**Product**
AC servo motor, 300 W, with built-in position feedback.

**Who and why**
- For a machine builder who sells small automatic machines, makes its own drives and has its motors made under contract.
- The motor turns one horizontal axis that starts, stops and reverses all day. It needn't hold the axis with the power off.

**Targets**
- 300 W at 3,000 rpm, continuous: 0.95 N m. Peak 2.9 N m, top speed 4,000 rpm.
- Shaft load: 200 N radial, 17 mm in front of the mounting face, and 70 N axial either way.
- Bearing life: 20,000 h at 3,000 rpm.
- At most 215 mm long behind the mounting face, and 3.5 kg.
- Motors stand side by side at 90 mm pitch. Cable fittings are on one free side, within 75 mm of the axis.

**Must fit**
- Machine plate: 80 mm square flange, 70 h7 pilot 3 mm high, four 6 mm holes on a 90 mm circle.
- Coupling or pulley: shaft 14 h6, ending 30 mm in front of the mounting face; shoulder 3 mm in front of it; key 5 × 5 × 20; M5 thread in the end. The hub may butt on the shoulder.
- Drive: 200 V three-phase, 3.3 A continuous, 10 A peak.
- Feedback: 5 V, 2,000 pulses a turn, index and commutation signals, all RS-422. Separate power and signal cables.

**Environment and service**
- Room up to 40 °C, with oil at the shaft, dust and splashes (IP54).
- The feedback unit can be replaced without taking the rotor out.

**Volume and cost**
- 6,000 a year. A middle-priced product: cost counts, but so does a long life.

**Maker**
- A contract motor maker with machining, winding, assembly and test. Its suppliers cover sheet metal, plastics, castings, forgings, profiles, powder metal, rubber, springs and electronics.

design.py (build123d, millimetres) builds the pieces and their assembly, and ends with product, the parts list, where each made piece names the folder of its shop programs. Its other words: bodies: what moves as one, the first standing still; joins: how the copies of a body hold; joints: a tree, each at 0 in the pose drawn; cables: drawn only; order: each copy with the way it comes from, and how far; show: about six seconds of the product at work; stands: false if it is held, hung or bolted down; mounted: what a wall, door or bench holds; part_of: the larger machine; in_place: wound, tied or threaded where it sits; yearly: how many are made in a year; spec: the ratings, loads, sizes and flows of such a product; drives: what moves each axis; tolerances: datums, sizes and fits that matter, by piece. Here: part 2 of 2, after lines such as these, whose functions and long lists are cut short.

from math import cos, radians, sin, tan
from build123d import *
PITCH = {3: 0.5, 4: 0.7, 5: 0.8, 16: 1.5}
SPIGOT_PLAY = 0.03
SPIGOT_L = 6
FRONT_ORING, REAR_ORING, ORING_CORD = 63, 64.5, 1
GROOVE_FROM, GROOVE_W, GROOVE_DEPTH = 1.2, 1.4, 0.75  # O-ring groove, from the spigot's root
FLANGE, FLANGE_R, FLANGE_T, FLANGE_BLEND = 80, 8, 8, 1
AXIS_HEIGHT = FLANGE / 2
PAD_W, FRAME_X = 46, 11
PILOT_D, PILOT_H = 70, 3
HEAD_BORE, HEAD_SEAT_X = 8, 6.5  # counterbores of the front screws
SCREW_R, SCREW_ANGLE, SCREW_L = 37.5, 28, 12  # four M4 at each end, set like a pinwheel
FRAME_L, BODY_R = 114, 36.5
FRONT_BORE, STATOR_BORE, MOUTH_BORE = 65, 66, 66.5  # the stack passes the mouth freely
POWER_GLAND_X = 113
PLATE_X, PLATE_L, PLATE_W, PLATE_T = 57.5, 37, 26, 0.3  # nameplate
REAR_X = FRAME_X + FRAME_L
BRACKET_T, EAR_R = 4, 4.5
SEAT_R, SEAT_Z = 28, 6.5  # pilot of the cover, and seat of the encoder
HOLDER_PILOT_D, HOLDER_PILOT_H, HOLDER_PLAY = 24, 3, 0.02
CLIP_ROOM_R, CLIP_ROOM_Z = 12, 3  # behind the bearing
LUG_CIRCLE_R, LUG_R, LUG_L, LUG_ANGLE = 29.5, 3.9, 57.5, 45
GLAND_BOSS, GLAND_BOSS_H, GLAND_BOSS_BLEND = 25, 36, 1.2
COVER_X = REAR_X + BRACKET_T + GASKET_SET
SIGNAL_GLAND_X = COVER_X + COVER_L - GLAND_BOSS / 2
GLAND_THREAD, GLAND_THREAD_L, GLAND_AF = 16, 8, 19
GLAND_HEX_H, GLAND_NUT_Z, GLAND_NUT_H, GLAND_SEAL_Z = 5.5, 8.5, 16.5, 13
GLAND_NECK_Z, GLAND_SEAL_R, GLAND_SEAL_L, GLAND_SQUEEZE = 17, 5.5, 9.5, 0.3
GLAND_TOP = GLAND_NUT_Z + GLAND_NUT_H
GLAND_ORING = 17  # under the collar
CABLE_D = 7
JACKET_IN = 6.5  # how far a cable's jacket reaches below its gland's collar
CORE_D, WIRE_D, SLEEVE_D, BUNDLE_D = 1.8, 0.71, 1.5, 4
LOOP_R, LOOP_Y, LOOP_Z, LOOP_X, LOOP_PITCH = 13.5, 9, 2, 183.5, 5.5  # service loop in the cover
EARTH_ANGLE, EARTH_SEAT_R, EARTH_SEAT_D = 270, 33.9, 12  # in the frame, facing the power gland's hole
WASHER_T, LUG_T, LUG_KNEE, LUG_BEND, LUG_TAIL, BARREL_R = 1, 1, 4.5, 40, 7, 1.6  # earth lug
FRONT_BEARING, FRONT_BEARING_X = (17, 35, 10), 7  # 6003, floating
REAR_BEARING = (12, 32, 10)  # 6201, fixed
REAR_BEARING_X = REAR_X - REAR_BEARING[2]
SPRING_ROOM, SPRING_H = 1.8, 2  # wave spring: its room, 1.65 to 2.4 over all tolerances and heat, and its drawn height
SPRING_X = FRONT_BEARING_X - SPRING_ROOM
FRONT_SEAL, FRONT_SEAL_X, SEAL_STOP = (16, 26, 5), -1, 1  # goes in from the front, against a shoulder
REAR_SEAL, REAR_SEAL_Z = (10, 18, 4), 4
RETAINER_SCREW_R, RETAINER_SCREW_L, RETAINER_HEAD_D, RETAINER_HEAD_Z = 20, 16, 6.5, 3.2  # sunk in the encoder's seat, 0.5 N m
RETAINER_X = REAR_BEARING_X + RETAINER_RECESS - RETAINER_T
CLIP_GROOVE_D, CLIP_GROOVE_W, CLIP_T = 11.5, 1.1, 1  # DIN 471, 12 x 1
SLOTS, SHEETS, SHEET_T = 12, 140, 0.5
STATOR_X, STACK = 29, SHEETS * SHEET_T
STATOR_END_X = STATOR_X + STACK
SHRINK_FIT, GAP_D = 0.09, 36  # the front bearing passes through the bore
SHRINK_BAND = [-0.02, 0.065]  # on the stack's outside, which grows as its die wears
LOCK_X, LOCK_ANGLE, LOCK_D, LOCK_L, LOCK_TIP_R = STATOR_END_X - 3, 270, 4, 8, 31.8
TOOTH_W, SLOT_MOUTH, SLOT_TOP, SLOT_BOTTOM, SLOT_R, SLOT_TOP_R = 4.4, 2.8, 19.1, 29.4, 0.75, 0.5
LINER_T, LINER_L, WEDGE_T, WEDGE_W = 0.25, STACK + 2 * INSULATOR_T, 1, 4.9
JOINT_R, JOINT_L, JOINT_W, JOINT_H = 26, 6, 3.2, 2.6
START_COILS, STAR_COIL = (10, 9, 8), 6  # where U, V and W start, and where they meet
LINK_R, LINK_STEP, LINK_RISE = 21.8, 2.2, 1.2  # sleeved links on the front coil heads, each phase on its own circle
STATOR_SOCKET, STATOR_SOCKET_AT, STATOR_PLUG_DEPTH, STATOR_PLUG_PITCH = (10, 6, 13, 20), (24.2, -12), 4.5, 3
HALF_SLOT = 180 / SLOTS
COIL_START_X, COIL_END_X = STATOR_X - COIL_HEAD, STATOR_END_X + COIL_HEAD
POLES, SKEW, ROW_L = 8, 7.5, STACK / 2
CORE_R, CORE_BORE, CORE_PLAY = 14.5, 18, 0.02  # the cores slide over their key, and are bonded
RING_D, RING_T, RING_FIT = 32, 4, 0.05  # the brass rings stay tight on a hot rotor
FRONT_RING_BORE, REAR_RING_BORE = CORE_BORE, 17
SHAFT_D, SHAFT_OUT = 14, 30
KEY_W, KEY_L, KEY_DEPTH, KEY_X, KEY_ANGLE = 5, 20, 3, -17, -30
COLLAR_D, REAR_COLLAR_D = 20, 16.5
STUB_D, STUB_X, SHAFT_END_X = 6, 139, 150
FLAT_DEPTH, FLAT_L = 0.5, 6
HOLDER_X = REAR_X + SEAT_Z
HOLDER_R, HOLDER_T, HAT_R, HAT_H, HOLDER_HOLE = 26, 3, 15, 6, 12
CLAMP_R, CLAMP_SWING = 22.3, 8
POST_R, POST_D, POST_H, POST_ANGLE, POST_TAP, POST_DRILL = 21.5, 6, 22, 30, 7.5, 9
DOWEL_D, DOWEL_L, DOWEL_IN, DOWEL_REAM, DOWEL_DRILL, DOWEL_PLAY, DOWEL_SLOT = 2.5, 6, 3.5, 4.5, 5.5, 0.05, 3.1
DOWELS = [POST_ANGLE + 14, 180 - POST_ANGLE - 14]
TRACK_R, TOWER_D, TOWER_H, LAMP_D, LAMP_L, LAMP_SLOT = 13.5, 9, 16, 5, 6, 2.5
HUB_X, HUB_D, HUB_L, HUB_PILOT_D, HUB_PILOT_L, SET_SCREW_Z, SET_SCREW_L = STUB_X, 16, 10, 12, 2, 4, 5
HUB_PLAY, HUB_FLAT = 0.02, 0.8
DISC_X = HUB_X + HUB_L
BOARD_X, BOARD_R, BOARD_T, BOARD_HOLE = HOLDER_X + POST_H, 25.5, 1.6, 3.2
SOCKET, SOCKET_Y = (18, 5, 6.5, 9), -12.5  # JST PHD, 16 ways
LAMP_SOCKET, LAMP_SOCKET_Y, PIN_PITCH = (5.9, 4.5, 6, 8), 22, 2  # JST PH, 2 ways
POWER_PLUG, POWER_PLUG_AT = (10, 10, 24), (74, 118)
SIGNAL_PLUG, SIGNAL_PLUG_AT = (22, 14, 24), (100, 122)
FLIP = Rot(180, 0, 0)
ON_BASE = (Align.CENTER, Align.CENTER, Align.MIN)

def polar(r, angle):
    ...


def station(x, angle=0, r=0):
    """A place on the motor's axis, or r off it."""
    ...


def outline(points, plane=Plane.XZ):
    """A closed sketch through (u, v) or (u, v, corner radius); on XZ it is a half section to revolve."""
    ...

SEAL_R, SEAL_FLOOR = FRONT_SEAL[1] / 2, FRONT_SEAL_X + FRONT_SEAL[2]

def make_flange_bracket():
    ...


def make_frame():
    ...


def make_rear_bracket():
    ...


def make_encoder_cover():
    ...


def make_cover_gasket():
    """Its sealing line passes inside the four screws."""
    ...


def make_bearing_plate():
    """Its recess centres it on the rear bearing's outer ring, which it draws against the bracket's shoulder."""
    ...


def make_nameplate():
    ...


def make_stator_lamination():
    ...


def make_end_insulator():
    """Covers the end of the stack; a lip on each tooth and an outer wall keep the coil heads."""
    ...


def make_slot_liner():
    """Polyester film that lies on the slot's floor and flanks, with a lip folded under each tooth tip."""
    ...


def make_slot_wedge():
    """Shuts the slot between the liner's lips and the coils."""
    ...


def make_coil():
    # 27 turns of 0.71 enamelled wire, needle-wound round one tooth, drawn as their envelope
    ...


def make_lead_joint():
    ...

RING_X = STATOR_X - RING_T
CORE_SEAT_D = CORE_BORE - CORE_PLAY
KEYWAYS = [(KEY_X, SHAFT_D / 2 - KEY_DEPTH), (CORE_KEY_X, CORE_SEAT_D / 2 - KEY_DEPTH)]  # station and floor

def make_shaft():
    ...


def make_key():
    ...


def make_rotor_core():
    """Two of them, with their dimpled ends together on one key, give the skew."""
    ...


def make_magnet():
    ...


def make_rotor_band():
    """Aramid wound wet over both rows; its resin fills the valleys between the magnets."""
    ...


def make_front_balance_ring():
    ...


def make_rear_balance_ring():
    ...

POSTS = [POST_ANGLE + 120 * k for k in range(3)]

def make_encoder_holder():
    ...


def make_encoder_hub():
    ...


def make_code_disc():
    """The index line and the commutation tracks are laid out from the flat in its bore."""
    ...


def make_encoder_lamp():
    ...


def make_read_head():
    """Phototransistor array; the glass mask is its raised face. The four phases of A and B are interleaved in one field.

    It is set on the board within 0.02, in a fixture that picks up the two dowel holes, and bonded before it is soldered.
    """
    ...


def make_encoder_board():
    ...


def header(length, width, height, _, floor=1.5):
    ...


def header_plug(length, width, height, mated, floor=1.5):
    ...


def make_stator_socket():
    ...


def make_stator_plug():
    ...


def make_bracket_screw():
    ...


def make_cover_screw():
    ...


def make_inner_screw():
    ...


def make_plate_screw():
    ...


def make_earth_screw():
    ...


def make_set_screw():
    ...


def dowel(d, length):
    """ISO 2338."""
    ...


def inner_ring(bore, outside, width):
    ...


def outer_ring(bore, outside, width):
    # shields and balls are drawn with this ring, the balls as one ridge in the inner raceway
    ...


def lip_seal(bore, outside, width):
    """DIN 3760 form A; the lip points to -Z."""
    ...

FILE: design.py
def o_ring(bore):
    with BuildPart() as ring:
        Torus((bore + ORING_CORD) / 2, ORING_CORD / 2)
    return ring.part


def make_circlip():
    with BuildPart() as clip:
        with BuildSketch():
            with Locations((0, -0.4)):
                Circle(CLIP_GROOVE_D / 2 + 1.4)
            with Locations((0, CLIP_GROOVE_D / 2 + 1.2)):
                RectangleRounded(7.5, 3.8, 1.2)
            Circle(CLIP_GROOVE_D / 2, mode=Mode.SUBTRACT)
            Rectangle(1.2, CLIP_GROOVE_D, align=(Align.CENTER, Align.MIN), mode=Mode.SUBTRACT)
            with Locations((0, CLIP_GROOVE_D / 2 + 1.3)), GridLocations(4.4, 0, 2, 1):
                Circle(0.85, mode=Mode.SUBTRACT)
        extrude(amount=CLIP_T)
    return clip.part


def make_wave_spring():
    """Three waves with a gap, sprung into the bore; 4.1 high when free, and 76 to 110 N as fitted, which is more than the rated thrust."""
    width, thick, waves = 3.4, 0.45, 3
    with BuildPart() as spring:
        for angle in range(5, 360, 10):
            x, y = polar((FRONT_BEARING[1] - width) / 2 - 0.02, angle)
            z = SPRING_H / 2 + (SPRING_H - thick) / 2 * sin(radians(waves * angle))
            with BuildSketch(Plane((x, y, z), x_dir=(x, y, 0), z_dir=(-y, x, 0))):
                Rectangle(width, thick)
        loft()
    return spring.part


def make_toothed_washer():
    with BuildPart() as washer:
        with BuildSketch():
            Circle(4)
            Circle(2.15, mode=Mode.SUBTRACT)
            with PolarLocations(4, 8):
                Rectangle(1.8, 1, mode=Mode.SUBTRACT)
        extrude(amount=WASHER_T)
    return washer.part


LUG_TAIL_AT = Pos(0, LUG_KNEE, 0) * Rot(LUG_BEND, 0, 0)


def make_earth_lug():
    """Its tail is bent up, clear of the frame's bore."""
    neck = 2 * BARREL_R - 1
    with BuildPart() as lug:
        with BuildSketch():
            Circle(4)
            Rectangle(neck, LUG_KNEE, align=(Align.CENTER, Align.MIN))
            Circle(2.15, mode=Mode.SUBTRACT)
        extrude(amount=LUG_T)
        with Locations(LUG_TAIL_AT):
            Box(neck, LUG_TAIL, LUG_T, align=(Align.CENTER, Align.MIN, Align.MIN))
        with BuildSketch(Plane(LUG_TAIL_AT * Pos(0, LUG_TAIL, BARREL_R + 0.1) * Rot(90, 0, 0))):
            Circle(BARREL_R)
            Circle(CORE_D / 2, mode=Mode.SUBTRACT)
        extrude(amount=LUG_TAIL - 3)
    return lug.part


def hexagon(height, z=0):
    """A gland's hexagon, with chamfered corners."""
    corner = GLAND_AF / 2 / cos(radians(30))
    with BuildPart() as prism:
        with BuildSketch(Plane.XY.offset(z)):
            RegularPolygon(GLAND_AF / 2, 6, major_radius=False)
        extrude(amount=height)
        revolve(outline([(0, z), (corner - 1.4, z), (corner - 0.2, z + 0.8), (corner - 0.2, z + height - 0.8), (corner - 1.4, z + height), (0, z + height)]),
                Axis.Z, mode=Mode.INTERSECT)
    return prism.part


def make_gland_body():
    """The nut's cone closes its claw round the seal."""
    r, claw = GLAND_THREAD / 2, GLAND_SEAL_Z + GLAND_SEAL_L - 0.5
    with BuildPart() as body:
        add(hexagon(GLAND_HEX_H))
        # collar, grooved for its O-ring
        Cylinder(GLAND_AF / 2 + 1, 1.5, align=ON_BASE)
        Cylinder(GLAND_ORING / 2 - 0.1 + GROOVE_W, GROOVE_DEPTH, align=ON_BASE, mode=Mode.SUBTRACT)
        Cylinder(GLAND_ORING / 2 - 0.1, GROOVE_DEPTH, align=ON_BASE)
        revolve(outline([(0, -GLAND_THREAD_L), (r - 0.7, -GLAND_THREAD_L), (r, 0.7 - GLAND_THREAD_L), (r, GLAND_NECK_Z), (r - 1, GLAND_NECK_Z),
                         (r - 1, claw - 2.2), (GLAND_SEAL_R + 0.3, claw), (0, claw)]), Axis.Z)
        with Locations((0, 0, claw)):
            CounterBoreHole(CABLE_D / 2 + 1, GLAND_SEAL_R, claw - GLAND_SEAL_Z)
    return body.part


def make_gland_seal():
    with BuildPart() as seal:
        Cylinder(GLAND_SEAL_R + GLAND_SQUEEZE, GLAND_SEAL_L, align=ON_BASE)
        Hole(CABLE_D / 2)
    return seal.part


def make_gland_nut():
    r, roof = GLAND_AF / 2 - 0.1, GLAND_SEAL_Z + GLAND_SEAL_L - GLAND_NUT_Z
    with BuildPart() as nut:
        add(hexagon(GLAND_NUT_H / 2 + 1))
        revolve(outline([(0, 1), (r, 1), (r, GLAND_NUT_H, 5), (0, GLAND_NUT_H)]), Axis.Z)
        revolve(outline([(0, 0), (GLAND_THREAD / 2, 0), (GLAND_THREAD / 2, roof - 4), (GLAND_SEAL_R, roof), (0, roof)]), Axis.Z, mode=Mode.SUBTRACT)
        Hole(CABLE_D / 2 + 0.3)
    return nut.part


def cable_plug(size, columns, rows):
    """A latching plug housing on a 4.2 grid; the cable enters at z = 0."""
    width, height, length = size
    with BuildPart() as plug:
        Box(width, height, length / 2 + 1, align=ON_BASE)
        with BuildSketch(), GridLocations(4.2, 4.2, columns, rows):
            RectangleRounded(3.6, 3.6, 0.6)
        extrude(amount=length)
        with Locations((0, 0, length)), GridLocations(4.2, 4.2, columns, rows):
            Hole(1.1, length / 3)
        with Locations((0, height / 2 + 0.5, length / 4)):
            Box(3.5, 2, length / 2, align=ON_BASE)
    return plug.part


def make_power_plug():
    return cable_plug(POWER_PLUG, 2, 2)


def make_signal_plug():
    return cable_plug(SIGNAL_PLUG, 5, 3)


# ======================================================================== wiring
def inside(x, angle, r, across=0):
    """A point in the motor: station, angle and radius, and a step along the circle."""
    return (station(x, angle, r) * Pos(0, across, 0)).position


def around(angle, way=1):
    """The direction along the circle at that angle."""
    return Vector(0, *polar(way, angle + 90))


def cable(d, finish, points, first, last, between=None):
    """A cable through the points; it starts and ends in the given directions."""
    points = [Vector(p) for p in points]
    between = between or [(b - a).normalized() + (c - b).normalized() for a, b, c in zip(points, points[1:], points[2:])]
    ways = [Vector(first), *between, Vector(last)]
    rounded = lambda v: [round(n, 2) for n in v]
    return {"d": d, "finish": finish, "through": [["housing", rounded(p), rounded(w.normalized())] for p, w in zip(points, ways)]}


REAR, FRONT, UP, DOWN = (1, 0, 0), (-1, 0, 0), (0, 0, 1), (0, 0, -1)
SLEEVE = "#d8c48a plastic"


def coil_link(k):
    """From the end of coil k to the start of the next coil of its phase, in a glass braid sleeve."""
    r, start = LINK_R + k % 3 * LINK_STEP, TEETH[k]
    arc = [inside(COIL_START_X - LINK_RISE, start + 15 * n, r) for n in range(1, 6)]
    slope = Vector(FRONT) * 0.4
    return cable(SLEEVE_D, SLEEVE, [inside(COIL_START_X, start, r), *arc, inside(COIL_START_X, start + 90, r)], around(start) + slope, around(start + 90) - slope)


def contact(phase, height):
    """Where a wire enters the stator's socket (at height 0) or its plug."""
    return (STATOR_SOCKET_PLACE * Pos((phase - 1) * STATOR_PLUG_PITCH, 0, height)).position


def coil_start(phase, way_points, r):
    """From the stator's socket, sleeved, to the phase's first coil; the way is given by rise over the heads, angle and radius."""
    angle = TEETH[START_COILS[phase]]
    points = [contact(phase, 0), *(inside(COIL_END_X + rise, a, way_r) for rise, a, way_r in way_points), inside(COIL_END_X, angle, r)]
    return cable(SLEEVE_D, SLEEVE, points, DOWN, around(angle, -1) + Vector(FRONT) * 0.4)


def joint_mouth(way):
    return inside(COIL_END_X + JOINT_H / 2, TEETH[STAR_COIL], JOINT_R, way * JOINT_L / 2)


def star_lead(k):
    """From the star joint to the end of a phase's last coil."""
    star, way, r = TEETH[STAR_COIL], 1 if k > STAR_COIL else -1, JOINT_R + 1
    if k == STAR_COIL:
        return cable(WIRE_D, "copper", [joint_mouth(-1), inside(COIL_END_X - 2, star, JOINT_R, -JOINT_L / 2 - 2.5)], around(star, -1), FRONT)
    points = [joint_mouth(way) + Vector(0, *polar(1, star)), inside(COIL_END_X + 3, star + way * 21, r), inside(COIL_END_X, TEETH[k] - way, r)]
    return cable(WIRE_D, "copper", points, around(star, way), FRONT)


def from_gland(dx, dy):
    """Where a core leaves the power cable's jacket."""
    return POWER_GLAND_X + dx, dy, FLANGE - JACKET_IN


def power_core(phase, finish, start):
    """From the gland, outside the bearing plate's corner, to the stator's plug."""
    end = contact(phase, STATOR_SOCKET[3])
    way = [inside(start[0] + (end.X - start[0]) * share, angle, r) for share, angle, r in ((0.3, 74, 28.5), (0.7, 56, 28.5), (1, 39, 28.5))]
    return cable(CORE_D, finish, [start, *way, end], DOWN, DOWN)


def earth_core():
    """From the gland, round the other side, to the lug's barrel."""
    barrel = EARTH * LUG_TAIL_AT * Pos(0, LUG_TAIL, BARREL_R + 0.1)
    way = [inside(POWER_GLAND_X - ahead, angle, r) for ahead, angle, r in ((0, 106, 28.5), (0, 135, 29), (0, 165, 29), (0, 195, 29), (0, 222, 28), (0, 240, 27.5))]
    return cable(CORE_D, "green plastic", [from_gland(0, -1.8), *way, barrel.position], DOWN, -Plane(barrel).y_dir)


def outer_cable(gland, loop, plug_at, plug):
    root, mouth = (gland * Pos(0, 0, -JACKET_IN)).position, (gland * Pos(0, 0, GLAND_TOP)).position
    return cable(CABLE_D, "#161a18 rubber", [root, mouth, *loop, (*plug_at, plug[1] / 2)], UP, (0, -1, 0))


def service_loop():
    """The signal wires lie in one turn behind the board, so that the cover can be drawn off and the plug reached."""
    steps = [(180, 0, 0), (270, 0, 0), (360, 0.5, 0.2), (450, 1, 0), (540, 1, 0)]  # angle, share of the pitch, slope
    turn = [inside(LOOP_X - share * LOOP_PITCH, angle, LOOP_R) + Vector(0, LOOP_Y, LOOP_Z) for angle, share, _ in steps]
    gland = (SIGNAL_GLAND_X, 0, AXIS_HEIGHT + GLAND_BOSS_H - JACKET_IN)
    plug = (BOARD_X + BOARD_T + SOCKET[3], LOOP_Y - LOOP_R, AXIS_HEIGHT + SOCKET_Y)
    return cable(BUNDLE_D, "grey plastic", [gland, *turn, plug], DOWN, FRONT, [around(angle) + Vector(FRONT) * slope for angle, _, slope in steps])


def lamp_lead(side, finish):
    """From the lamp, out through the tower's slot, to the plug under the board."""
    base, mouth = HOLDER_X + TOWER_H - LAMP_L, (side * PIN_PITCH / 2, AXIS_HEIGHT + LAMP_SOCKET_Y)
    return cable(0.8, finish, [(base, side * 0.5, AXIS_HEIGHT + TRACK_R), (HOLDER_X + HAT_H + 1, side * 0.7, AXIS_HEIGHT + (TRACK_R + LAMP_SOCKET_Y) / 2),
                               (base + 1, *mouth), (BOARD_X - LAMP_SOCKET[3], *mouth)], FRONT, REAR)


POWER_LOOP = [(118, 4, 114), (128, 15, 120), (144, 35, 124), (167, 62, 126), (189, 92, 123), (208, 125, 114), (211, 152, 100), (194, 172, 83),
              (168, 180, 66), (140, 180, 47), (121, 175, 33), (104, 166, 20), (82, 146, 7)]
SIGNAL_LOOP = [(178, 0, 116), (175, 4, 129), (172, 14, 139), (164, 30, 147), (153, 52, 152), (134, 85, 152), (115, 115, 142), (100, 142, 123),
               (92, 162, 98), (92, 176, 70), (93, 184, 40), (95, 178, 14), (99, 150, 5)]


# ======================================================================== assembly
TEETH = [k * 360 / SLOTS for k in range(SLOTS)]
POLE_ANGLES = [k * 360 / POLES for k in range(POLES)]
BRACKET_SCREWS = [SCREW_ANGLE + 90 * k for k in range(4)]
LUGS = [LUG_ANGLE + 90 * k for k in range(4)]
GLANDS = [Pos(POWER_GLAND_X, 0, FLANGE) * Rot(0, 0, 35), Pos(SIGNAL_GLAND_X, 0, AXIS_HEIGHT + GLAND_BOSS_H) * Rot(0, 0, 45)]
EARTH = station(POWER_GLAND_X, EARTH_ANGLE, EARTH_SEAT_R) * Rot(0, -90, 0) * Rot(0, 0, 180)
STATOR_SOCKET_PLACE = station(COIL_END_X + STATOR_SOCKET[0] / 2) * Plane(STATOR_SOCKET_AT, x_dir=(0, 0, 1), z_dir=(0, 1, 0)).location
ROW_ANGLES = [KEY_ANGLE - SKEW / 2, KEY_ANGLE + SKEW / 2]
SET_SCREWS = [(KEY_ANGLE, HUB_D / 2 - FLAT_DEPTH), (KEY_ANGLE + 90, HUB_D / 2 - HUB_PLAY / 2)]
LINER_X = STATOR_X + (STACK - LINER_L) / 2
ORING_Z = GROOVE_FROM + GROOVE_W / 2

if __name__ == "__main__":
    lamination, insulator, liner, wedge = make_stator_lamination(), make_end_insulator(), make_slot_liner(), make_slot_wedge()
    coil, core, magnet, key = make_coil(), make_rotor_core(), make_magnet(), make_key()
    plate_screw, board_dowel = make_plate_screw(), dowel(DOWEL_D, DOWEL_L)
    bracket_screw, cover_screw, inner_screw, set_screw = make_bracket_screw(), make_cover_screw(), make_inner_screw(), make_set_screw()
    gland_body, gland_ring, gland_seal, gland_nut = make_gland_body(), o_ring(GLAND_ORING), make_gland_seal(), make_gland_nut()
    assembly = Compound(children=[
        station(FRAME_X) * make_frame(),  # Frame-1
        station(0) * make_flange_bracket(),  # Flange bracket-1
        station(REAR_X) * make_rear_bracket(),  # Rear bracket-1
        station(COVER_X) * make_encoder_cover(),  # Encoder cover-1
        station(REAR_X + BRACKET_T) * make_cover_gasket(),  # Cover gasket-1
        Pos(PLATE_X, 0, FLANGE) * make_nameplate(),  # Nameplate-1
        *[station(HEAD_SEAT_X, a, SCREW_R) * FLIP * bracket_screw for a in BRACKET_SCREWS],  # Bracket screw
        *[station(REAR_X + BRACKET_T, a, SCREW_R) * bracket_screw for a in BRACKET_SCREWS],  # Bracket screw
        *[station(COVER_X + LUG_L, a, LUG_CIRCLE_R) * cover_screw for a in LUGS],  # Cover screw
        station(FRAME_X + ORING_Z) * o_ring(FRONT_ORING),  # Front O-ring-1
        station(REAR_X - ORING_Z) * o_ring(REAR_ORING),  # Rear O-ring-1
        *[station(STATOR_X + k * SHEET_T) * lamination for k in range(SHEETS)],  # Stator lamination
        station(LOCK_X, LOCK_ANGLE, LOCK_TIP_R) * Rot(0, 90, 0) * dowel(LOCK_D, LOCK_L),  # Stator dowel-1
        station(STATOR_X) * FLIP * insulator,  # End insulator-1
        station(STATOR_END_X) * insulator,  # End insulator-2
        *[station(LINER_X, a + HALF_SLOT) * liner for a in TEETH],  # Slot liner
        *[station(STATOR_X + STACK / 2, a + HALF_SLOT, SLOT_TOP + LINER_T) * Plane.YZ.location * wedge for a in TEETH],  # Slot wedge
        *[station(STATOR_X + STACK / 2, a) * coil for a in TEETH],  # Stator coil
        station(COIL_END_X, TEETH[STAR_COIL], JOINT_R) * make_lead_joint(),  # Lead joint-1
        STATOR_SOCKET_PLACE * make_stator_socket(),  # Stator socket-1
        STATOR_SOCKET_PLACE * make_stator_plug(),  # Stator plug-1
        station(0, KEY_ANGLE) * make_shaft(),  # Shaft-1
        *[station(x, KEY_ANGLE, floor) * key for x, floor in KEYWAYS],  # Key
        station(STATOR_X, KEY_ANGLE) * core,  # Rotor core-1
        station(STATOR_END_X, KEY_ANGLE) * FLIP * core,  # Rotor core-2
        *[station(STATOR_X + (row + 0.5) * ROW_L, a + turn) * magnet for row, turn in enumerate(ROW_ANGLES) for a in POLE_ANGLES],  # Rotor magnet
        station(STATOR_X, ROW_ANGLES[0]) * make_rotor_band(),  # Rotor band-1
        station(RING_X) * make_front_balance_ring(),  # Front balance ring-1
        station(STATOR_END_X) * make_rear_balance_ring(),  # Rear balance ring-1
        station(FRONT_BEARING_X) * inner_ring(*FRONT_BEARING),  # Front bearing inner ring-1
        station(FRONT_BEARING_X) * outer_ring(*FRONT_BEARING),  # Front bearing outer ring-1
        station(REAR_BEARING_X) * inner_ring(*REAR_BEARING),  # Rear bearing inner ring-1
        station(REAR_BEARING_X) * outer_ring(*REAR_BEARING),  # Rear bearing outer ring-1
        station(REAR_X) * make_circlip(),  # Circlip-1
        station(RETAINER_X) * make_bearing_plate(),  # Bearing plate-1
        *[station(REAR_X + RETAINER_HEAD_Z, a, RETAINER_SCREW_R) * plate_screw for a in LUGS],  # Plate screw
        station(SPRING_X + (SPRING_ROOM - SPRING_H) / 2) * make_wave_spring(),  # Wave spring-1
        station(FRONT_SEAL_X) * lip_seal(*FRONT_SEAL),  # Front shaft seal-1
        station(REAR_X + REAR_SEAL_Z) * lip_seal(*REAR_SEAL),  # Rear shaft seal-1
        EARTH * make_earth_lug(),  # Earth lug-1
        EARTH * Pos(0, 0, LUG_T) * make_toothed_washer(),  # Toothed washer-1
        EARTH * Pos(0, 0, WASHER_T + LUG_T) * make_earth_screw(),  # Earth screw-1
        station(HOLDER_X) * make_encoder_holder(),  # Encoder holder-1
        *[station(HOLDER_X + HOLDER_T, a, CLAMP_R) * inner_screw for a in (0, 180)],  # Holder screw
        station(HOLDER_X + TOWER_H - LAMP_L, 90, TRACK_R) * make_encoder_lamp(),  # Encoder lamp-1
        station(HUB_X, KEY_ANGLE) * make_encoder_hub(),  # Encoder hub-1
        *[station(HUB_X + SET_SCREW_Z, a, r) * Rot(0, 90, 0) * set_screw for a, r in SET_SCREWS],  # Set screw
        station(DISC_X, KEY_ANGLE) * make_code_disc(),  # Code disc-1
        *[station(BOARD_X - DOWEL_IN, a, POST_R) * board_dowel for a in DOWELS],  # Board dowel
        station(BOARD_X) * make_encoder_board(),  # Encoder board-1
        station(BOARD_X, 90, TRACK_R) * FLIP * make_read_head(),  # Read head-1
        station(BOARD_X + BOARD_T) * Pos(0, SOCKET_Y) * header(*SOCKET),  # Board socket-1
        station(BOARD_X + BOARD_T) * Pos(0, SOCKET_Y) * header_plug(*SOCKET),  # Board plug-1
        station(BOARD_X) * Pos(0, LAMP_SOCKET_Y) * FLIP * header(*LAMP_SOCKET),  # Lamp socket-1
        station(BOARD_X) * Pos(0, LAMP_SOCKET_Y) * FLIP * header_plug(*LAMP_SOCKET),  # Lamp plug-1
        *[station(BOARD_X + BOARD_T, a, POST_R) * inner_screw for a in POSTS],  # Board screw
        *[place * gland_body for place in GLANDS],  # Gland body
        *[place * Pos(0, 0, GROOVE_DEPTH / 2) * gland_ring for place in GLANDS],  # Gland O-ring
        *[place * Pos(0, 0, GLAND_SEAL_Z) * gland_seal for place in GLANDS],  # Gland seal
        *[place * Pos(0, 0, GLAND_NUT_Z) * Rot(0, 0, turn) * gland_nut for place, turn in zip(GLANDS, (0, 15))],  # Gland nut
        Pos(*POWER_PLUG_AT, POWER_PLUG[1] / 2) * Rot(90, 0, 0) * make_power_plug(),  # Power plug-1
        Pos(*SIGNAL_PLUG_AT, SIGNAL_PLUG[1] / 2) * Rot(90, 0, 0) * make_signal_plug(),  # Signal plug-1
    ])


def copies(piece, *numbers):
    return [f"{piece}-{n}" for n in numbers]


def every(piece, count):
    return copies(piece, *range(1, count + 1))


def put(names, way, travel):
    return {"put": names if isinstance(names, list) else [names], "from": [round(n, 3) for n in way], "travel": travel}


def outward(angle):
    return (0, *polar(1, angle))


def made(folder, material, finish, **more):
    return {"folder": folder, "material": material, "finish": finish, **more}


def bought(name, material, finish, grams, **more):
    return {"bought": name, "material": material, "finish": finish, "grams": grams, **more}


def thread(d, z0, z1, male):
    return {"male": male, "d": d, "pitch": PITCH[d], "from": [0, 0, z0], "to": [0, 0, z1]}


def drawing(datums, *features):
    return {"general": "ISO 2768-mK", **({"datums": datums} if datums else {}), "features": list(features)}


def seat(d, z, size, position=None, ra=1.6):
    """A round face on the piece's axis, with its band on the size as drawn."""
    return {"at": [0, d / 2, z], "size": size, "ra": ra, **({"position": position} if position else {})}


def level(r, z, place):
    """A plane face, held to plus or minus so much from the first datum."""
    return {"at": [0, r, z], "place": place}


SPIGOT_LAND = SPIGOT_L - 2
BLACK = "#151615 paint"
GLAND = "cable gland M16 x 1.5, nylon, dome nut, for 5 to 8 mm"
LAMINATIONS, COILS, LINERS, WEDGES = every("Stator lamination", SHEETS), every("Stator coil", SLOTS), every("Slot liner", SLOTS), every("Slot wedge", SLOTS)
MAGNETS, CORES, KEYS = every("Rotor magnet", 2 * POLES), every("Rotor core", 2), every("Key", 2)
RINGS = ["Front balance ring-1", "Rear balance ring-1"]
SHAFT_TIP = [-SHAFT_OUT, 0, AXIS_HEIGHT]

product = {
    "name": "AC servo motor 300 W 200 V with optical encoder",
    "yearly": 6000,
    "pieces": {
        "Frame": made("frame", "aluminium 6063-T6", BLACK),
        "Flange bracket": made("flange_bracket", "aluminium A380", BLACK),
        "Rear bracket": made("rear_bracket", "aluminium A380", BLACK),
        "Encoder cover": made("encoder_cover", "aluminium A380", BLACK),
        "Cover gasket": made("cover_gasket", "rubber NBR", "black rubber"),
        "Nameplate": made("nameplate", "aluminium 1050-H14", "#b99f5c paint"),
        "Stator lamination": made("stator_lamination", "electrical steel M400-50A", "steel"),
        "End insulator": made("end_insulator", "PBT-GF30 V0", "#e6dfc8 plastic"),
        "Slot liner": made("slot_liner", "PET", "white plastic"),
        "Slot wedge": made("slot_wedge", "PET", "white plastic"),
        "Shaft": made("shaft", "steel C45", "steel"),
        "Rotor core": made("rotor_core", "sintered steel", "steel"),
        "Front balance ring": made("front_balance_ring", "brass C360", "brass"),
        "Rear balance ring": made("rear_balance_ring", "brass C360", "brass"),
        "Bearing plate": made("bearing_plate", "structural steel S355", "zinc steel"),
        "Encoder holder": made("encoder_holder", "aluminium A380", "aluminium"),
        "Encoder hub": made("encoder_hub", "brass C360", "brass"),
        "Encoder board": made("encoder_board", "FR4", "green plastic"),
        # the maker winds the coils and the rotor's band; only their wire and roving are bought
        "Stator coil": bought("enamelled copper winding wire 0.71 mm, grade 2, class F, 27 turns", "copper", "copper", 16.5),
        "Lead joint": bought("crimp splice 0.5 to 1.5 mm2 in a glass braid sleeve, 15 A", "copper", SLEEVE, 0.3),
        "Stator socket": bought("keyed wire-to-wire socket with magnet wire crimps, 3 ways, 600 V 10 A, 150 C", "PBT-GF30 V0", "black plastic", 1.2),
        "Stator plug": bought("keyed latching wire-to-wire plug, 3 ways, 600 V 10 A, 150 C", "PBT-GF30 V0", "black plastic", 1),
        "Rotor magnet": bought("sintered NdFeB arc magnet N38SH, nickel plated", "steel", "nickel", 6),
        "Rotor band": bought("aramid roving in epoxy resin", "epoxy", "#c9a227 plastic", 9),
        "Key": bought("parallel key DIN 6885 A 5 x 5 x 20", "steel", "steel", 3.7),
        "Front bearing inner ring": {"bought": "BEARING 6003"},
        "Front bearing outer ring": {"bought": "BEARING 6003"},
        "Rear bearing inner ring": {"bought": "BEARING 6201"},
        "Rear bearing outer ring": {"bought": "BEARING 6201"},
        "Circlip": bought("circlip DIN 471 12 x 1", "spring steel", "blackened steel", 0.5, flexible=True),
        "Wave spring": bought("bearing preload wave spring for a 35 bore, free height 4.1, 104 N at 1.8", "spring steel", "steel", 1.2, flexible=True),
        "Front shaft seal": bought("radial shaft seal DIN 3760 A 16 x 26 x 5 NBR", "rubber NBR", "black rubber", 3),
        "Rear shaft seal": bought("radial shaft seal DIN 3760 A 10 x 18 x 4 NBR", "rubber NBR", "black rubber", 1.5),
        "Front O-ring": {"bought": f"ORING {FRONT_ORING}x{ORING_CORD}"},
        "Rear O-ring": {"bought": f"ORING {REAR_ORING}x{ORING_CORD}"},
        "Gland O-ring": {"bought": f"ORING {GLAND_ORING}x{ORING_CORD}"},
        "Stator dowel": {"bought": f"ISO2338 {LOCK_D}x{LOCK_L}"},
        "Board dowel": {"bought": f"ISO2338 {DOWEL_D}x{DOWEL_L}"},
        "Bracket screw": {"bought": "ISO4762 M4x12 with thread lock", "finish": "blackened steel"},
        "Cover screw": {"bought": "ISO4762 M3x65 with thread lock", "finish": "blackened steel"},
        "Plate screw": {"bought": "ISO4762 M3x16 with thread lock"},
        "Holder screw": {"bought": "ISO4762 M3x8 with thread lock"},
        "Board screw": {"bought": "ISO4762 M3x8 with thread lock"},
        "Earth screw": {"bought": "ISO4762 M4x8 with thread lock"},  # the compound also seals its thread
        "Set screw": {"bought": "ISO4026 M3x5 with thread lock"},
        "Toothed washer": bought("toothed contact washer 4.3 x 8 x 1, captive on its screw", "spring steel", "zinc steel", 0.2),
        "Earth lug": bought("angled crimp ring terminal M4, 0.75 mm2, tinned", "copper", "tin", 0.6),
        "Code disc": bought("encoder code disc, chrome on glass, 2000 lines, index and 8-pole commutation tracks", "glass", "clear", 2.1),
        "Encoder lamp": bought("infrared LED 870 nm 30 mA with collimating lens and flying leads", "steel", "nickel", 0.4),
        "Read head": bought("encoder phased phototransistor array 5 V, 9 channels, 150 kHz, 110 C, with glass mask", "epoxy", "black plastic", 0.5),
        "Board socket": bought("JST B16B-PHDSS header, 16 ways, 3 A", "PA6", "white plastic", 0.8),
        "Board plug": bought("JST PHDR-16VS plug, 16 ways, 3 A", "PA6", "white plastic", 0.9),
        "Lamp socket": bought("JST B2B-PH-K-S header, 2 ways, 2 A", "PA6", "white plastic", 0.1),
        "Lamp plug": bought("JST PHR-2 plug, 2 ways, 2 A", "PA6", "white plastic", 0.1),
        "Gland body": bought(GLAND, "PA6", "#1b1c1b plastic", 4, threads=[thread(GLAND_THREAD, 0, -GLAND_THREAD_L, True), thread(GLAND_THREAD, GLAND_HEX_H, GLAND_NECK_Z, True)]),
        "Gland seal": bought("cable gland seal sleeve for M16, 7 mm bore, NBR", "rubber NBR", "black rubber", 0.7),
        "Gland nut": bought("cable gland dome nut M16 x 1.5, nylon", "PA6", "#1b1c1b plastic", 2, threads=[thread(GLAND_THREAD, 0, GLAND_NECK_Z - GLAND_NUT_Z + 1, False)]),
        "Power plug": bought("latching power plug, 4 ways, 600 V 9 A", "PA6", "white plastic", 3),
        "Signal plug": bought("latching signal plug, 15 ways, 5 V 3 A", "PA6", "white plastic", 8),
    },
    "bodies": {
        "housing": ["Frame-1"],
        "rotor": ["Shaft-1", *KEYS, *CORES, *MAGNETS, "Rotor band-1", *RINGS, "Circlip-1",
                  "Front bearing inner ring-1", "Rear bearing inner ring-1", "Encoder hub-1", *every("Set screw", 2), "Code disc-1"],
    },

    "joins": [
        *[[a, b, "glue"] for a, b in zip(LAMINATIONS, LAMINATIONS[1:])],  # bonding varnish on the strip
        *[[sheet, "Frame-1", "press"] for sheet in LAMINATIONS],
        ["End insulator-1", LAMINATIONS[0], "glue"],
        ["End insulator-2", LAMINATIONS[-1], "glue"],
        *[[liner, coil, "glue"] for liner, coil in zip(LINERS, COILS)],
        *[[wedge, liner, "glue"] for wedge, liner in zip(WEDGES, LINERS)],
        *[[coil, "End insulator-2", "glue"] for coil in COILS],
        # the star joint and the socket are laced to the coil heads and set in epoxy; the lacing is left out
        ["Lead joint-1", COILS[STAR_COIL], "glue"],
        ["Stator socket-1", COILS[0], "glue"],
        ["Stator dowel-1", "Frame-1", "press"],
        *[[pin, "Encoder holder-1", "press"] for pin in every("Board dowel", 2)],
        *[[piece, "Shaft-1", "press"] for piece in (*RINGS, *KEYS, "Front bearing inner ring-1", "Rear bearing inner ring-1")],
        *[[core, "Shaft-1", "glue"] for core in CORES],  # retaining compound takes the play out of bore and key
        *[[magnet, f"Rotor core-{k // POLES + 1}", "glue"] for k, magnet in enumerate(MAGNETS)],
        *[["Rotor band-1", magnet, "glue"] for magnet in MAGNETS],
        ["Circlip-1", "Shaft-1", "snap"],
        # the seals' rubber cases and lips are oversize as sold, and drawn as fitted
        ["Front shaft seal-1", "Flange bracket-1", "press"],
        ["Rear shaft seal-1", "Rear bracket-1", "press"],
        ["Code disc-1", "Encoder hub-1", "glue"],
        ["Encoder lamp-1", "Encoder holder-1", "glue"],
        ["Read head-1", "Encoder board-1", "solder"],
        ["Board socket-1", "Encoder board-1", "solder"],
        ["Lamp socket-1", "Encoder board-1", "solder"],
        ["Stator plug-1", "Stator socket-1", "press"],
        ["Board plug-1", "Board socket-1", "press"],
        ["Lamp plug-1", "Lamp socket-1", "press"],
        ["Nameplate-1", "Frame-1", "glue"],
    ],
    "joints": [{"name": "shaft", "type": "hinge", "on": "housing", "moves": "rotor", "at": [0, 0, AXIS_HEIGHT], "axis": [1, 0, 0]}],
    # 0.35 N m/A when warm: 2.9 A rated, 8.8 A peak; 3000 rpm rated, 4000 at most
    "drives": [{"joint": "shaft", "by": ["Stator coil-1", "Rotor magnet-1"], "rated": 0.95, "peak": 2.9, "speed": 24000, "brake": False}],
    # Rails, both from the servo drive in its cabinet, which also holds the fuses, the overload trip and the stop circuit:
    #   200 V three-phase, 2.9 A rated and 8.8 A peak: power plug, power cable 4 x 0.75 mm2, stator plug and socket, four coils a phase, star joint.
    #   The fourth core is the earth, on its own screw in the frame.
    #   5 V, 0.25 A: signal plug, shielded signal cable, board plug, encoder board, and from there the read head and, by its own plug, the lamp.
    #   A, B, Z, U, V and W return as RS-422 pairs in the same cable. There is no brake and no fan.
    # Inside the cover the fourteen signal wires and the shield's drain are drawn as one bundle
    "cables": [
        outer_cable(GLANDS[0], POWER_LOOP, POWER_PLUG_AT, POWER_PLUG),
        outer_cable(GLANDS[1], SIGNAL_LOOP, SIGNAL_PLUG_AT, SIGNAL_PLUG),
        power_core(0, "red plastic", from_gland(-1.9, 0.6)),
        power_core(1, "white plastic", from_gland(0, 1.8)),
        power_core(2, "blue plastic", from_gland(1.9, 0.6)),
        earth_core(),
        coil_start(0, [(1.6, 316, 28)], 26.5),
        coil_start(1, [(4, 316, 28), (2.6, 298, 25.8), (1.3, 284, 24.8)], 24.5),
        coil_start(2, [(6.4, 316, 28), (4.6, 297, 25), (2.8, 278, 22.8), (1.4, 258, 22.5)], 22.5),
        *[coil_link((start + 3 * n) % SLOTS) for start in START_COILS for n in range(3)],
        *[star_lead((start + 9) % SLOTS) for start in START_COILS],
        service_loop(),
        lamp_lead(-1, "red plastic"),
        lamp_lead(1, "black plastic"),
    ],
    "order": [
        {"group": "stator", "steps": [
            {"put": LAMINATIONS[:1]},
            *[put(sheet, REAR, 5) for sheet in LAMINATIONS[1:]],
            put("End insulator-1", FRONT, 10),
            put("End insulator-2", REAR, 10),
            put(LINERS, REAR, 85),
            {"put": COILS, "in_place": "wound"},
            put(WEDGES, REAR, 85),
            put(["Lead joint-1", "Stator socket-1"], REAR, 15)]},  # all crimped on the bench, before the varnish
        {"group": "rotor", "steps": [
            {"put": ["Shaft-1"]},
            put("Front balance ring-1", REAR, 130),
            put("Key-2", outward(KEY_ANGLE), 10),
            put("Rotor core-1", REAR, 125),
            put("Rotor core-2", REAR, 90),
            *[put(magnet, outward(POLE_ANGLES[k % POLES] + ROW_ANGLES[k // POLES]), 10) for k, magnet in enumerate(MAGNETS)],
            put("Rear balance ring-1", REAR, 55),
            {"put": ["Rotor band-1"], "in_place": "wound"},  # then the rotor is balanced and magnetised; its balancing cuts aren't drawn
            put("Bearing plate-1", REAR, 40),
            put(["Rear bearing inner ring-1", "Rear bearing outer ring-1"], REAR, 40),
            put("Circlip-1", REAR, 30),
            put(["Front bearing inner ring-1", "Front bearing outer ring-1"], FRONT, 50)]},
        {"group": "front end", "steps": [
            {"put": ["Flange bracket-1"]},
            put("Front O-ring-1", REAR, 10),
            put("Wave spring-1", REAR, 20)]},
        {"group": "rear end", "steps": [
            {"put": ["Rear bracket-1"]},
            put("Rear shaft seal-1", FRONT, 25),
            put("Rear O-ring-1", FRONT, 15),
            put("@rotor", FRONT, 40),  # on the bench: the plate lies on its ring in plain view, and is turned by its sides
            put(every("Plate screw", 4), REAR, 25)]},
        {"group": "earth screw", "steps": [{"put": ["Earth screw-1"]}, put("Toothed washer-1", DOWN, 10)]},
        {"group": "holder", "steps": [{"put": ["Encoder holder-1"]}, put("Encoder lamp-1", REAR, 15), put(every("Board dowel", 2), REAR, 10)]},
        {"group": "disc", "steps": [{"put": ["Encoder hub-1"]}, put("Code disc-1", REAR, 10)]},
        {"group": "board", "steps": [{"put": ["Encoder board-1"]}, put("Read head-1", FRONT, 10), put("Board socket-1", REAR, 10),
                                     put("Lamp socket-1", FRONT, 10)]},
        *[{"group": f"gland {n}", "steps": [{"put": [f"Gland body-{n}"]}, put(f"Gland O-ring-{n}", DOWN, 12)]} for n in (1, 2)],
        {"put": ["Frame-1"]},
        put("Stator dowel-1", outward(LOCK_ANGLE), 15),
        put("@stator", REAR, 110),
        # the cores come in through the gland's hole and out of the frame's open mouth, where their contacts click into the plug
        {"put": ["Earth lug-1"], "path": [[0, 0, 3], [25, 0, 0]]},
        put("@earth screw", UP, 90),  # screw and driver pass through the gland's hole
        {"put": ["Stator plug-1"], "path": [[0, 0, STATOR_PLUG_DEPTH + 0.2], [25, 0, 0]]},
        put("@gland 1", UP, 15),
        put("@front end", FRONT, 25),
        put(copies("Bracket screw", 1, 2, 3, 4), FRONT, 25),
        put("@rear end", REAR, 160),  # lowered between centres, onto the spring that lies in the flange; no wire hangs on it
        put(copies("Bracket screw", 5, 6, 7, 8), REAR, 20),
        put("Front shaft seal-1", FRONT, 40),
        put("@holder", REAR, 25),
        put(every("Holder screw", 2), REAR, 25),
        put("@disc", REAR, 25),
        *[put(screw, outward(angle), 30) for screw, (angle, _) in zip(every("Set screw", 2), SET_SCREWS)],
        put("@board", REAR, 15),
        put(every("Board screw", 3), REAR, 15),  # with the plugs in, the holder is trimmed to the back EMF and its screws are tightened
        {"put": ["Lamp plug-1"], "path": [[-6, 0, 0], [0, 0, 30]]},
        put("Board plug-1", REAR, 15),
        put("Cover gasket-1", REAR, 45),
        put("Encoder cover-1", REAR, 45),
        put(every("Cover screw", 4), REAR, 70),
        put("@gland 2", UP, 15),
        put(every("Gland seal", 2), UP, 15),
        put(every("Gland nut", 2), UP, 20),
        put("Nameplate-1", UP, 5),
        put("Key-1", outward(KEY_ANGLE), 10),
        put(["Power plug-1", "Signal plug-1"], UP, 20),  # last, so that cover, glands and nuts can be threaded onto the cables
    ],
    # the machine's faces, all seats and spigots, and the faces that set the spring's room and the mask's gap
    "tolerances": {
        "Frame": drawing([[0, BODY_R, FRAME_L], [0, STATOR_BORE / 2, FRAME_L / 2]],
                         seat(STATOR_BORE, FRAME_L / 2, "H6"), seat(MOUTH_BORE, FRAME_L - 2, "H6", 0.04), seat(FRONT_BORE, SPIGOT_L, "H6", 0.04),
                         level(BODY_R, 0, 0.05)),
        "Flange bracket": drawing([[FLANGE / 2 - 2, 0, FRAME_X], [(FRONT_BORE - SPIGOT_PLAY) / 2, 0, FRAME_X + SPIGOT_LAND]],
                                  seat(FRONT_BORE - SPIGOT_PLAY, FRAME_X + SPIGOT_LAND, "h6"),
                                  seat(FRONT_BORE - SPIGOT_PLAY - 2 * GROOVE_DEPTH, FRAME_X + ORING_Z, "h8"),
                                  seat(FRONT_BEARING[1], FRAME_X, "H6", 0.03, 0.8), seat(FRONT_SEAL[1], SEAL_FLOOR / 2, "H8", 0.05),
                                  seat(PILOT_D, -PILOT_H / 2, "h7", 0.04), level(FLANGE / 2 - 2, 0, 0.05), level(SEAL_R + 2, SPRING_X, 0.05)),
        "Rear bracket": drawing([[BODY_R - 1.5, 0, 0], [(MOUTH_BORE - SPIGOT_PLAY) / 2, 0, -SPIGOT_LAND]],
                                {"at": [0, -(MOUTH_BORE - SPIGOT_PLAY) / 2, -SPIGOT_LAND], "size": "h6", "ra": 1.6},
                                seat(MOUTH_BORE - SPIGOT_PLAY - 2 * GROOVE_DEPTH, -ORING_Z, "h8"),
                                seat(REAR_BEARING[1], -SPIGOT_LAND, "H6", 0.03, 0.8), seat(REAR_SEAL[1], REAR_SEAL_Z + 2, "H8", 0.05),
                                seat(HOLDER_PILOT_D - HOLDER_PLAY, SEAT_Z + 1, "h6", 0.03),
                                level(CLIP_ROOM_R + 2, 0, 0.02), level(HAT_R, SEAT_Z, 0.02)),
        "Shaft": drawing([[0, REAR_COLLAR_D / 2 - 1, REAR_BEARING_X], [0, REAR_BEARING[0] / 2, REAR_X - SPIGOT_L]],
                         seat(SHAFT_D, KEY_X, "h6", 0.02, 0.8), seat(FRONT_SEAL[0], 0, "h8", ra=0.4), seat(FRONT_BEARING[0], FRAME_X, "js5", 0.02, 0.4),
                         seat(FRONT_RING_BORE + RING_FIT, RING_X + 2, "h6", ra=0.8), seat(CORE_SEAT_D, STATOR_X + 10, "h6", 0.02, 0.8),
                         seat(REAR_RING_BORE + RING_FIT, STATOR_END_X + 2, "h6", ra=0.8), seat(REAR_BEARING[0], REAR_X - SPIGOT_L, "js5", ra=0.4),
                         seat(REAR_SEAL[0], HOLDER_X, "h8", ra=0.4), seat(STUB_D - HUB_PLAY, SHAFT_END_X - 2, "h5", 0.015, 0.4),
                         level(COLLAR_D / 2 - 1, FRONT_BEARING_X + FRONT_BEARING[2], 0.05), level(STUB_D / 2 + 0.7, STUB_X, 0.02)),
        "Stator lamination": drawing(None, seat(STATOR_BORE + SHRINK_FIT, SHEET_T / 2, SHRINK_BAND, ra=3.2)),
        "Rotor core": drawing(None, seat(CORE_BORE, ROW_L / 2, "H6", ra=0.8)),
        "Front balance ring": drawing(None, seat(FRONT_RING_BORE, RING_T / 2, "H6", ra=0.8)),
        "Rear balance ring": drawing(None, seat(REAR_RING_BORE, RING_T / 2, "H6", ra=0.8)),
        "Encoder holder": drawing([[0, HOLDER_R - 4, 0], [0, HOLDER_PILOT_D / 2, HOLDER_PILOT_H / 2]], seat(HOLDER_PILOT_D, HOLDER_PILOT_H / 2, "H6"),
                                  {"at": [0, -POST_R - POST_D / 2 + 0.7, POST_H], "place": 0.02},
                                  *[{"at": [*polar(POST_R, angle), POST_H - 2], "size": "H7", "position": 0.04} for angle in DOWELS]),
        "Encoder hub": drawing([[0, HUB_PILOT_D / 2, 0], [0, -STUB_D / 2, HUB_L - 2]], seat(STUB_D, HUB_L - 2, "H7", ra=0.8), level(HUB_D / 2 - 1, HUB_L, 0.02)),
    },
    "show": [{"move": {"shaft": 180}, "seconds": 1}, {"move": {"shaft": 90}, "seconds": 0.7}, {"move": {"shaft": 360}, "seconds": 1.3},
             {"move": {"shaft": 1440}, "seconds": 3, "steady": True}],
    "stands": False,
    "mounted": ["Flange bracket-1"],
    "part_of": "servo axis of a machine",
    "spec": {
        "grams": 3000,
        "size": [221, None, None], "volts": 200, "watts": 300, "rpm": 3000,
        "ambient": 80,  # the air round the encoder board, at rated load in a room of 40 C
        "mates": [["Flange bracket-1", "PCD 90"]],
        "loads": [{"on": "Shaft-1", "newtons": 200, "way": [0, 0, -1], "at": [KEY_X, 0, AXIS_HEIGHT]},
                  {"on": "Shaft-1", "newtons": 70, "way": [1, 0, 0], "at": SHAFT_TIP},
                  {"joint": "shaft", "newton_metres": 2.9}],
    },
}
